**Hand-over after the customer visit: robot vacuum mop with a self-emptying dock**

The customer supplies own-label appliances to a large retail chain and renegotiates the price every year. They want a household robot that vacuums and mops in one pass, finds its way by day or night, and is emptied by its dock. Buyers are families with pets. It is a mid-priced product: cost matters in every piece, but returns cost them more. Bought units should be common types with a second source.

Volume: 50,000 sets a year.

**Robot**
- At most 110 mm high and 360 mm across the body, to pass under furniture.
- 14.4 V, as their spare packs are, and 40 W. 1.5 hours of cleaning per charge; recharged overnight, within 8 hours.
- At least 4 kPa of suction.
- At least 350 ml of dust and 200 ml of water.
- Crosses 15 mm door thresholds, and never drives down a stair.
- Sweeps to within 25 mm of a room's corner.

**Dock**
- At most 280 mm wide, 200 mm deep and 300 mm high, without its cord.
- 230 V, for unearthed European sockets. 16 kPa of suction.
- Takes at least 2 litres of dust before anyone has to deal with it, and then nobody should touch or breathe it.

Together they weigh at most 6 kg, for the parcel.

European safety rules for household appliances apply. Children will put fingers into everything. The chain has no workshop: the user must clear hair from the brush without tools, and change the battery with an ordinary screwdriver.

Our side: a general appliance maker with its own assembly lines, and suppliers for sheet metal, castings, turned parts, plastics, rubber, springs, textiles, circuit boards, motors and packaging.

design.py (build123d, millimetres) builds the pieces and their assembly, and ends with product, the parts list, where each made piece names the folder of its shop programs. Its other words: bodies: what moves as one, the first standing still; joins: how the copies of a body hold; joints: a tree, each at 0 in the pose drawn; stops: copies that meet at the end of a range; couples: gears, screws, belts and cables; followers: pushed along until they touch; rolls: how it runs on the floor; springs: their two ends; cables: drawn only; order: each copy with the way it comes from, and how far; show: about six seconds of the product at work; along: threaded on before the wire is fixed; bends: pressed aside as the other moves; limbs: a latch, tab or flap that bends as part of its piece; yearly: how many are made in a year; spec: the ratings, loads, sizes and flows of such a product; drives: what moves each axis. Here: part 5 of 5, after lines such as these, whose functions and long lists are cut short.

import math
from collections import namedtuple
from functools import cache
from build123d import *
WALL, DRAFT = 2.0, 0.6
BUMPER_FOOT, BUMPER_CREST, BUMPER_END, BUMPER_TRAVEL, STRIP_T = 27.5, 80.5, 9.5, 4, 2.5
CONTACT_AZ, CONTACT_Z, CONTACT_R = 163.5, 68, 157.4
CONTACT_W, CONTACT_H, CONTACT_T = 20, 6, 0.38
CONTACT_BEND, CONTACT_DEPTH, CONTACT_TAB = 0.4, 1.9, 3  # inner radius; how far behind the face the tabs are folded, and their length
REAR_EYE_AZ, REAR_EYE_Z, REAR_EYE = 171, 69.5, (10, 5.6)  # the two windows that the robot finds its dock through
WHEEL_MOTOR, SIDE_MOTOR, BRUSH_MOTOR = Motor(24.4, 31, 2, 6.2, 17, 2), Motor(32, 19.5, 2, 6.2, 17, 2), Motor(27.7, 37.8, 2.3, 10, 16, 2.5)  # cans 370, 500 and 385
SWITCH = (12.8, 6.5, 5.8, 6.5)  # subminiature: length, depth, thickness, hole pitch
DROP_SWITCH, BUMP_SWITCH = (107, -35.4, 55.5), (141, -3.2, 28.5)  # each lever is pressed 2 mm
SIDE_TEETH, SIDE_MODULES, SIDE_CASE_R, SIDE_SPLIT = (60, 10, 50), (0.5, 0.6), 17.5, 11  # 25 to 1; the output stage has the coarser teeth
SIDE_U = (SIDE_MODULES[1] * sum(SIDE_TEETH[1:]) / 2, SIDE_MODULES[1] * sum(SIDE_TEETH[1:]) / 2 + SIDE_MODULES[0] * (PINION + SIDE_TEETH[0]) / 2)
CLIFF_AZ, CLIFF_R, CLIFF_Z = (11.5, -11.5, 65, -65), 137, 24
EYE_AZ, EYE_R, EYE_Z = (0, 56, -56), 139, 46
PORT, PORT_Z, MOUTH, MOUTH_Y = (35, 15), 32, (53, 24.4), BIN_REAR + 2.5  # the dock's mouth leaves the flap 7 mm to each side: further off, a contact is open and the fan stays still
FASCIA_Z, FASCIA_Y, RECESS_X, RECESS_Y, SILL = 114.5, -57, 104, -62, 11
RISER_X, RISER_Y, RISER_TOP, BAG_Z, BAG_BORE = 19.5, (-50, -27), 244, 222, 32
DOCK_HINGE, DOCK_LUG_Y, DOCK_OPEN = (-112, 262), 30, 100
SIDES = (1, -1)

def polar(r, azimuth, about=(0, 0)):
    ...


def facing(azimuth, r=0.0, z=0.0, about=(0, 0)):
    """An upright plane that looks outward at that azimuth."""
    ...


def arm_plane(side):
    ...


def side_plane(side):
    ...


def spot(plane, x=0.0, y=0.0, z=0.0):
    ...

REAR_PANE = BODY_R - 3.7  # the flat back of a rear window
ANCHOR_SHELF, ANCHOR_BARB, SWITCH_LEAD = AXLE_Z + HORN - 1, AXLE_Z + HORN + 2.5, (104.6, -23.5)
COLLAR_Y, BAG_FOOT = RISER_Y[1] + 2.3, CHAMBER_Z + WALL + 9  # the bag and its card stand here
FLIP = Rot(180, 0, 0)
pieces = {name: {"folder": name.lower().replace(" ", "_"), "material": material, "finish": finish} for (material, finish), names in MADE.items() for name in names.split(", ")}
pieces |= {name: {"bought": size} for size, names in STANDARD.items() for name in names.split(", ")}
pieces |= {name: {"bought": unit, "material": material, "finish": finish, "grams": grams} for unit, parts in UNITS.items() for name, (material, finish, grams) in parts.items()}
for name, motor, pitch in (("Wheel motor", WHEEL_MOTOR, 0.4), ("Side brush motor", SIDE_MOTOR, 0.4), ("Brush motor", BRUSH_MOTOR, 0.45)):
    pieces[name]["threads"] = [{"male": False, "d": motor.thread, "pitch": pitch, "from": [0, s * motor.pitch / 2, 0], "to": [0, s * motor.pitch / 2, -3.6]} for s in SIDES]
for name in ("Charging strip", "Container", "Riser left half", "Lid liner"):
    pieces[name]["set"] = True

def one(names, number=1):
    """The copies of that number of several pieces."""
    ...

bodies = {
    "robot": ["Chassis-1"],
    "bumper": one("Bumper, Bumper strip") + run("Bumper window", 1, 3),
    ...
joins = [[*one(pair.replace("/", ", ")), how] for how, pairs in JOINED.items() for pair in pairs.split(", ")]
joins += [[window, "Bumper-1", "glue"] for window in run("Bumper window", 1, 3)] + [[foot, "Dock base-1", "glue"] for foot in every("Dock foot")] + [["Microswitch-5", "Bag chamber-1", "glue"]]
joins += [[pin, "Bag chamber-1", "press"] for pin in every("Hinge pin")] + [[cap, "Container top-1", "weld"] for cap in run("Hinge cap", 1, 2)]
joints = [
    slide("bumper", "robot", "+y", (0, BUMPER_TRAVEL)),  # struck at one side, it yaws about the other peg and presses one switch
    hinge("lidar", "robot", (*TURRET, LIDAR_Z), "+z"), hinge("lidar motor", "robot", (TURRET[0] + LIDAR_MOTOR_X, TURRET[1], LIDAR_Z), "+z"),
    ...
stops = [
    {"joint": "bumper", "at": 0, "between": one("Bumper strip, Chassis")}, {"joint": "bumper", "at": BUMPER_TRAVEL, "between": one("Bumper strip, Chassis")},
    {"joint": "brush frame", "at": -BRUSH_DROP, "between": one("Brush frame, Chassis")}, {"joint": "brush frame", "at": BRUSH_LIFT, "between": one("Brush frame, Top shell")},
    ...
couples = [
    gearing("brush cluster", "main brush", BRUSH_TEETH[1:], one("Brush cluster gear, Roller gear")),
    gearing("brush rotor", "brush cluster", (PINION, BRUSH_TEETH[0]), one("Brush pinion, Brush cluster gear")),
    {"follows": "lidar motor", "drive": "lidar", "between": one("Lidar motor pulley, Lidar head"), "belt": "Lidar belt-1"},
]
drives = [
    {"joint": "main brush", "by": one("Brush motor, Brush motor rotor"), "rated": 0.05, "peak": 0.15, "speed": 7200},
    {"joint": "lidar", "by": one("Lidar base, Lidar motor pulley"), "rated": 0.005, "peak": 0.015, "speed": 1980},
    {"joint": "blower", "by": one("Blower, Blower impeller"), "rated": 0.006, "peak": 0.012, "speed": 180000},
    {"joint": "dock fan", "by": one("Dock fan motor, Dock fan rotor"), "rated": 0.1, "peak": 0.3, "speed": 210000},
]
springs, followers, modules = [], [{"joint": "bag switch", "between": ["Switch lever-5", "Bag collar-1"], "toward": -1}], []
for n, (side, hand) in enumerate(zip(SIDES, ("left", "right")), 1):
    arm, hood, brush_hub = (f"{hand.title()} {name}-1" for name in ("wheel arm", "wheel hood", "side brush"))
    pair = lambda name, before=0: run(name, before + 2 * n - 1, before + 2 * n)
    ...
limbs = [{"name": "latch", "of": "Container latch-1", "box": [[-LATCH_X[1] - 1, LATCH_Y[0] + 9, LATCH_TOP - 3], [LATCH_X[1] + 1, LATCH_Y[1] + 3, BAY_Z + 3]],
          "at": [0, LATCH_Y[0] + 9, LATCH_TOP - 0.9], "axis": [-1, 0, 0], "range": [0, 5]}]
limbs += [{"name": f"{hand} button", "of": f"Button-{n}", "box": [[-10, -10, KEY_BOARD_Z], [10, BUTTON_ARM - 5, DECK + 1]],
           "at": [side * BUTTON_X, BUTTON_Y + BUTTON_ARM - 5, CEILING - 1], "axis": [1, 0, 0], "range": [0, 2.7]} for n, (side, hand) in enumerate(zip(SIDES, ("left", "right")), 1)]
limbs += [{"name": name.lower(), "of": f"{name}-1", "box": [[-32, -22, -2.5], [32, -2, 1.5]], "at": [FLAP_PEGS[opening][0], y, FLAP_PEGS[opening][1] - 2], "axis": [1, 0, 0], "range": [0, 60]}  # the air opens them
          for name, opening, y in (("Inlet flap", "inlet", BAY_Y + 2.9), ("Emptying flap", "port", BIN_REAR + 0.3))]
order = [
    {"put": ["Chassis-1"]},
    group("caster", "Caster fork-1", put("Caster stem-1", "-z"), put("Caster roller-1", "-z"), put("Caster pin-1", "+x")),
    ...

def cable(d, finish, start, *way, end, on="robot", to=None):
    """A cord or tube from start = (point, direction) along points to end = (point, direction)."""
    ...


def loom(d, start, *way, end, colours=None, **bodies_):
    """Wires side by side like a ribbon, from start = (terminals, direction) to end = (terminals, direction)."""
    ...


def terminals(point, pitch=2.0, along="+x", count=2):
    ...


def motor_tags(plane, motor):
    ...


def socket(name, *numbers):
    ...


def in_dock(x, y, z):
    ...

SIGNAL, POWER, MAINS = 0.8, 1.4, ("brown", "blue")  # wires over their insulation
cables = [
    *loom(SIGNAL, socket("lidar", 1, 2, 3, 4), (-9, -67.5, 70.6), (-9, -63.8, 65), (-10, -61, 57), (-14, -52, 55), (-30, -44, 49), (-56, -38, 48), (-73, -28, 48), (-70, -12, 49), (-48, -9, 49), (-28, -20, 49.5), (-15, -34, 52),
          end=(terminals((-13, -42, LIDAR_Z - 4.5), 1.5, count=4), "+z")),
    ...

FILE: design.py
for n, (side, hand) in enumerate(zip(SIDES, ("left", "right"))):
    mirrored = lambda *points: [(side * x, y, z) for x, y, z in points]
    switch_tags = lambda x, y, z: [(side * (x + u), y + SWITCH[1] / 2 + 3, z + SWITCH[2] / 2) for u in (-5, 0)]
    strip_tag = spot(facing(side * CONTACT_AZ, CONTACT_R, CONTACT_Z), -side * (CONTACT_W + CONTACT_TAB) / 2, 0, -CONTACT_DEPTH - CONTACT_T)
    side_motor, charging = Plane(side_plane(side).location * Pos(SIDE_U[1], 0, SIDE_SPLIT + WALL) * FLIP), socket("charging", 1, 3)[0][n]
    cables += [
        *loom(1.2, socket(f"{hand} wheel", 1, 2), *mirrored((50 - 4 * side, -48, 70), (50 - 4 * side, -44.2, 65), (46, -44.2, 56), (45, -48, 44)), end=(motor_tags(arm_plane(side), WHEEL_MOTOR), (side, 0, 0)), to=f"{hand} arm"),
        *loom(SIGNAL, socket(f"{hand} wheel", 3, 4, 5, 6), *mirrored((50 + 2 * side, -48, 69.4), (50 + 2 * side, -44.4, 65), (49, -44.4, 57), (45, -54, 50)),
              end=(terminals(spot(arm_plane(side), -5, -5 * side, -WHEEL_MOTOR.length - 5), 1.1, "+y", 4), (side, 0, 0)), to=f"{hand} arm"),
        *loom(SIGNAL, socket(f"{hand} drop"), *mirrored((66, -47, 70), (84, -30, 71.4), (99, -21, 72.6), (SWITCH_LEAD[0], SWITCH_LEAD[1] + 1, 67), (SWITCH_LEAD[0], SWITCH_LEAD[1] - 0.5, 61)), end=(switch_tags(*DROP_SWITCH), "-y")),
        *loom(SIGNAL, socket(f"{hand} brush"), *mirrored((75, -86, 70), (84, -89, 69), (87.5, -92, 61), (82, -98, 53), (71, -104, 55)), end=(motor_tags(side_motor, SIDE_MOTOR), (-side, 0, 0))),
        *loom(SIGNAL, socket(f"{hand} bumper"), *mirrored((84, -74, 70), (102, -66, 70.2), (116, -60, 69.5), (134, -48, 60), (140, -20, 48), (140, 4, 41.5), (139, 9.5, 36.5)), end=(switch_tags(*BUMP_SWITCH), "-y")),
        *loom(SIGNAL, socket(f"{hand} front cliff"), *mirrored((29.5, -124.5, 69.4), (28.5, -129, 65), (27.5, -132, 50)), end=(terminals((*polar(CLIFF_R, side * CLIFF_AZ[0]), CLIFF_Z + 7), count=3), "-z")),
        *loom(SIGNAL, socket(f"{hand} side cliff"), *mirrored((75, -99, 70), (86, -98, 66), (106, -80, 44), (119, -64, 42)), end=(terminals((*polar(CLIFF_R, side * CLIFF_AZ[2]), CLIFF_Z + 7), 2, "+y", 3), "-z")),
        *loom(SIGNAL, socket(f"{hand} eye"), *mirrored((83, -92.5, 69.6), (92, -87, 66), (104, -82, 58)), end=(terminals((*polar(EYE_R + 4, side * EYE_AZ[1]), EYE_Z + 11), 2, "+z", 3), (*polar(1, side * EYE_AZ[1]), 0))),
        *loom(SIGNAL, socket(f"{hand} receiver"), *mirrored((69, -55, 72), (66, -36, 73.6), (50, 20, 72), (38, 60, 70), (34, 130, 70)),
              end=(terminals((*polar(REAR_PANE - 4, side * REAR_EYE_AZ), REAR_EYE_Z), count=3), (*polar(1, side * REAR_EYE_AZ), 0))),
        cable(POWER, ("red rubber", "black rubber")[n], (charging, "+z"), (charging.X + 6 * side, -70 + n, 73.4), (charging.X + 16 * side, -68, 74),
              *mirrored((50, -60, 74), (70, -40, 73.4), (58, 20, 72), (51, 124, 69)), end=(strip_tag, (*polar(1, side * CONTACT_AZ), 0))),
    ]

product = {
    "name": "Robot vacuum and mop with self-emptying dock",
    "yearly": 50000,
    "pieces": pieces, "bodies": bodies, "joins": joins, "joints": joints, "stops": stops, "couples": couples, "drives": drives,
    "springs": springs, "followers": followers,
    "limbs": limbs, "bends": [one("Bellows, Brush frame")],
    "rolls": {"along": [0, -1, 0], "wheels": [["left wheel", "Tyre-1"], ["right wheel", "Tyre-2"], ["caster roller", "Caster roller-1"]]},
    "cables": cables, "order": order,
    "show": [
        {"move": {"dock fan": -3600}, "seconds": 0.8, "steady": True},
        {"move": {"roll": 300, "dock": 300, "lidar": 1800, "left side brush": -1080, "right side brush": 1080, "main brush": 3600, "blower": -7200}, "seconds": 2.5, "steady": True},
        {"move": {"bumper": BUMPER_TRAVEL, "dock lid": DOCK_OPEN}, "seconds": 1},
        {"move": {"bumper": 0, "dock lid": 0}, "seconds": 0.8},
        {"move": {"roll": 0, "dock": 0, "lidar": 3600}, "seconds": 1.8},
    ],
    "spec": {"grams": 5200, "volts": 14.4, "watts": 40, "run_hours": 1.5,  # 2.7 kg of robot and 2.5 kg of dock
             "flows": [{"of": "air", "bar": 0.16, "in": in_dock(0, RECESS_Y - 14, PORT_Z), "out": in_dock(0, COLLAR_Y + 5, BAG_Z), "bore": 18}]},
}
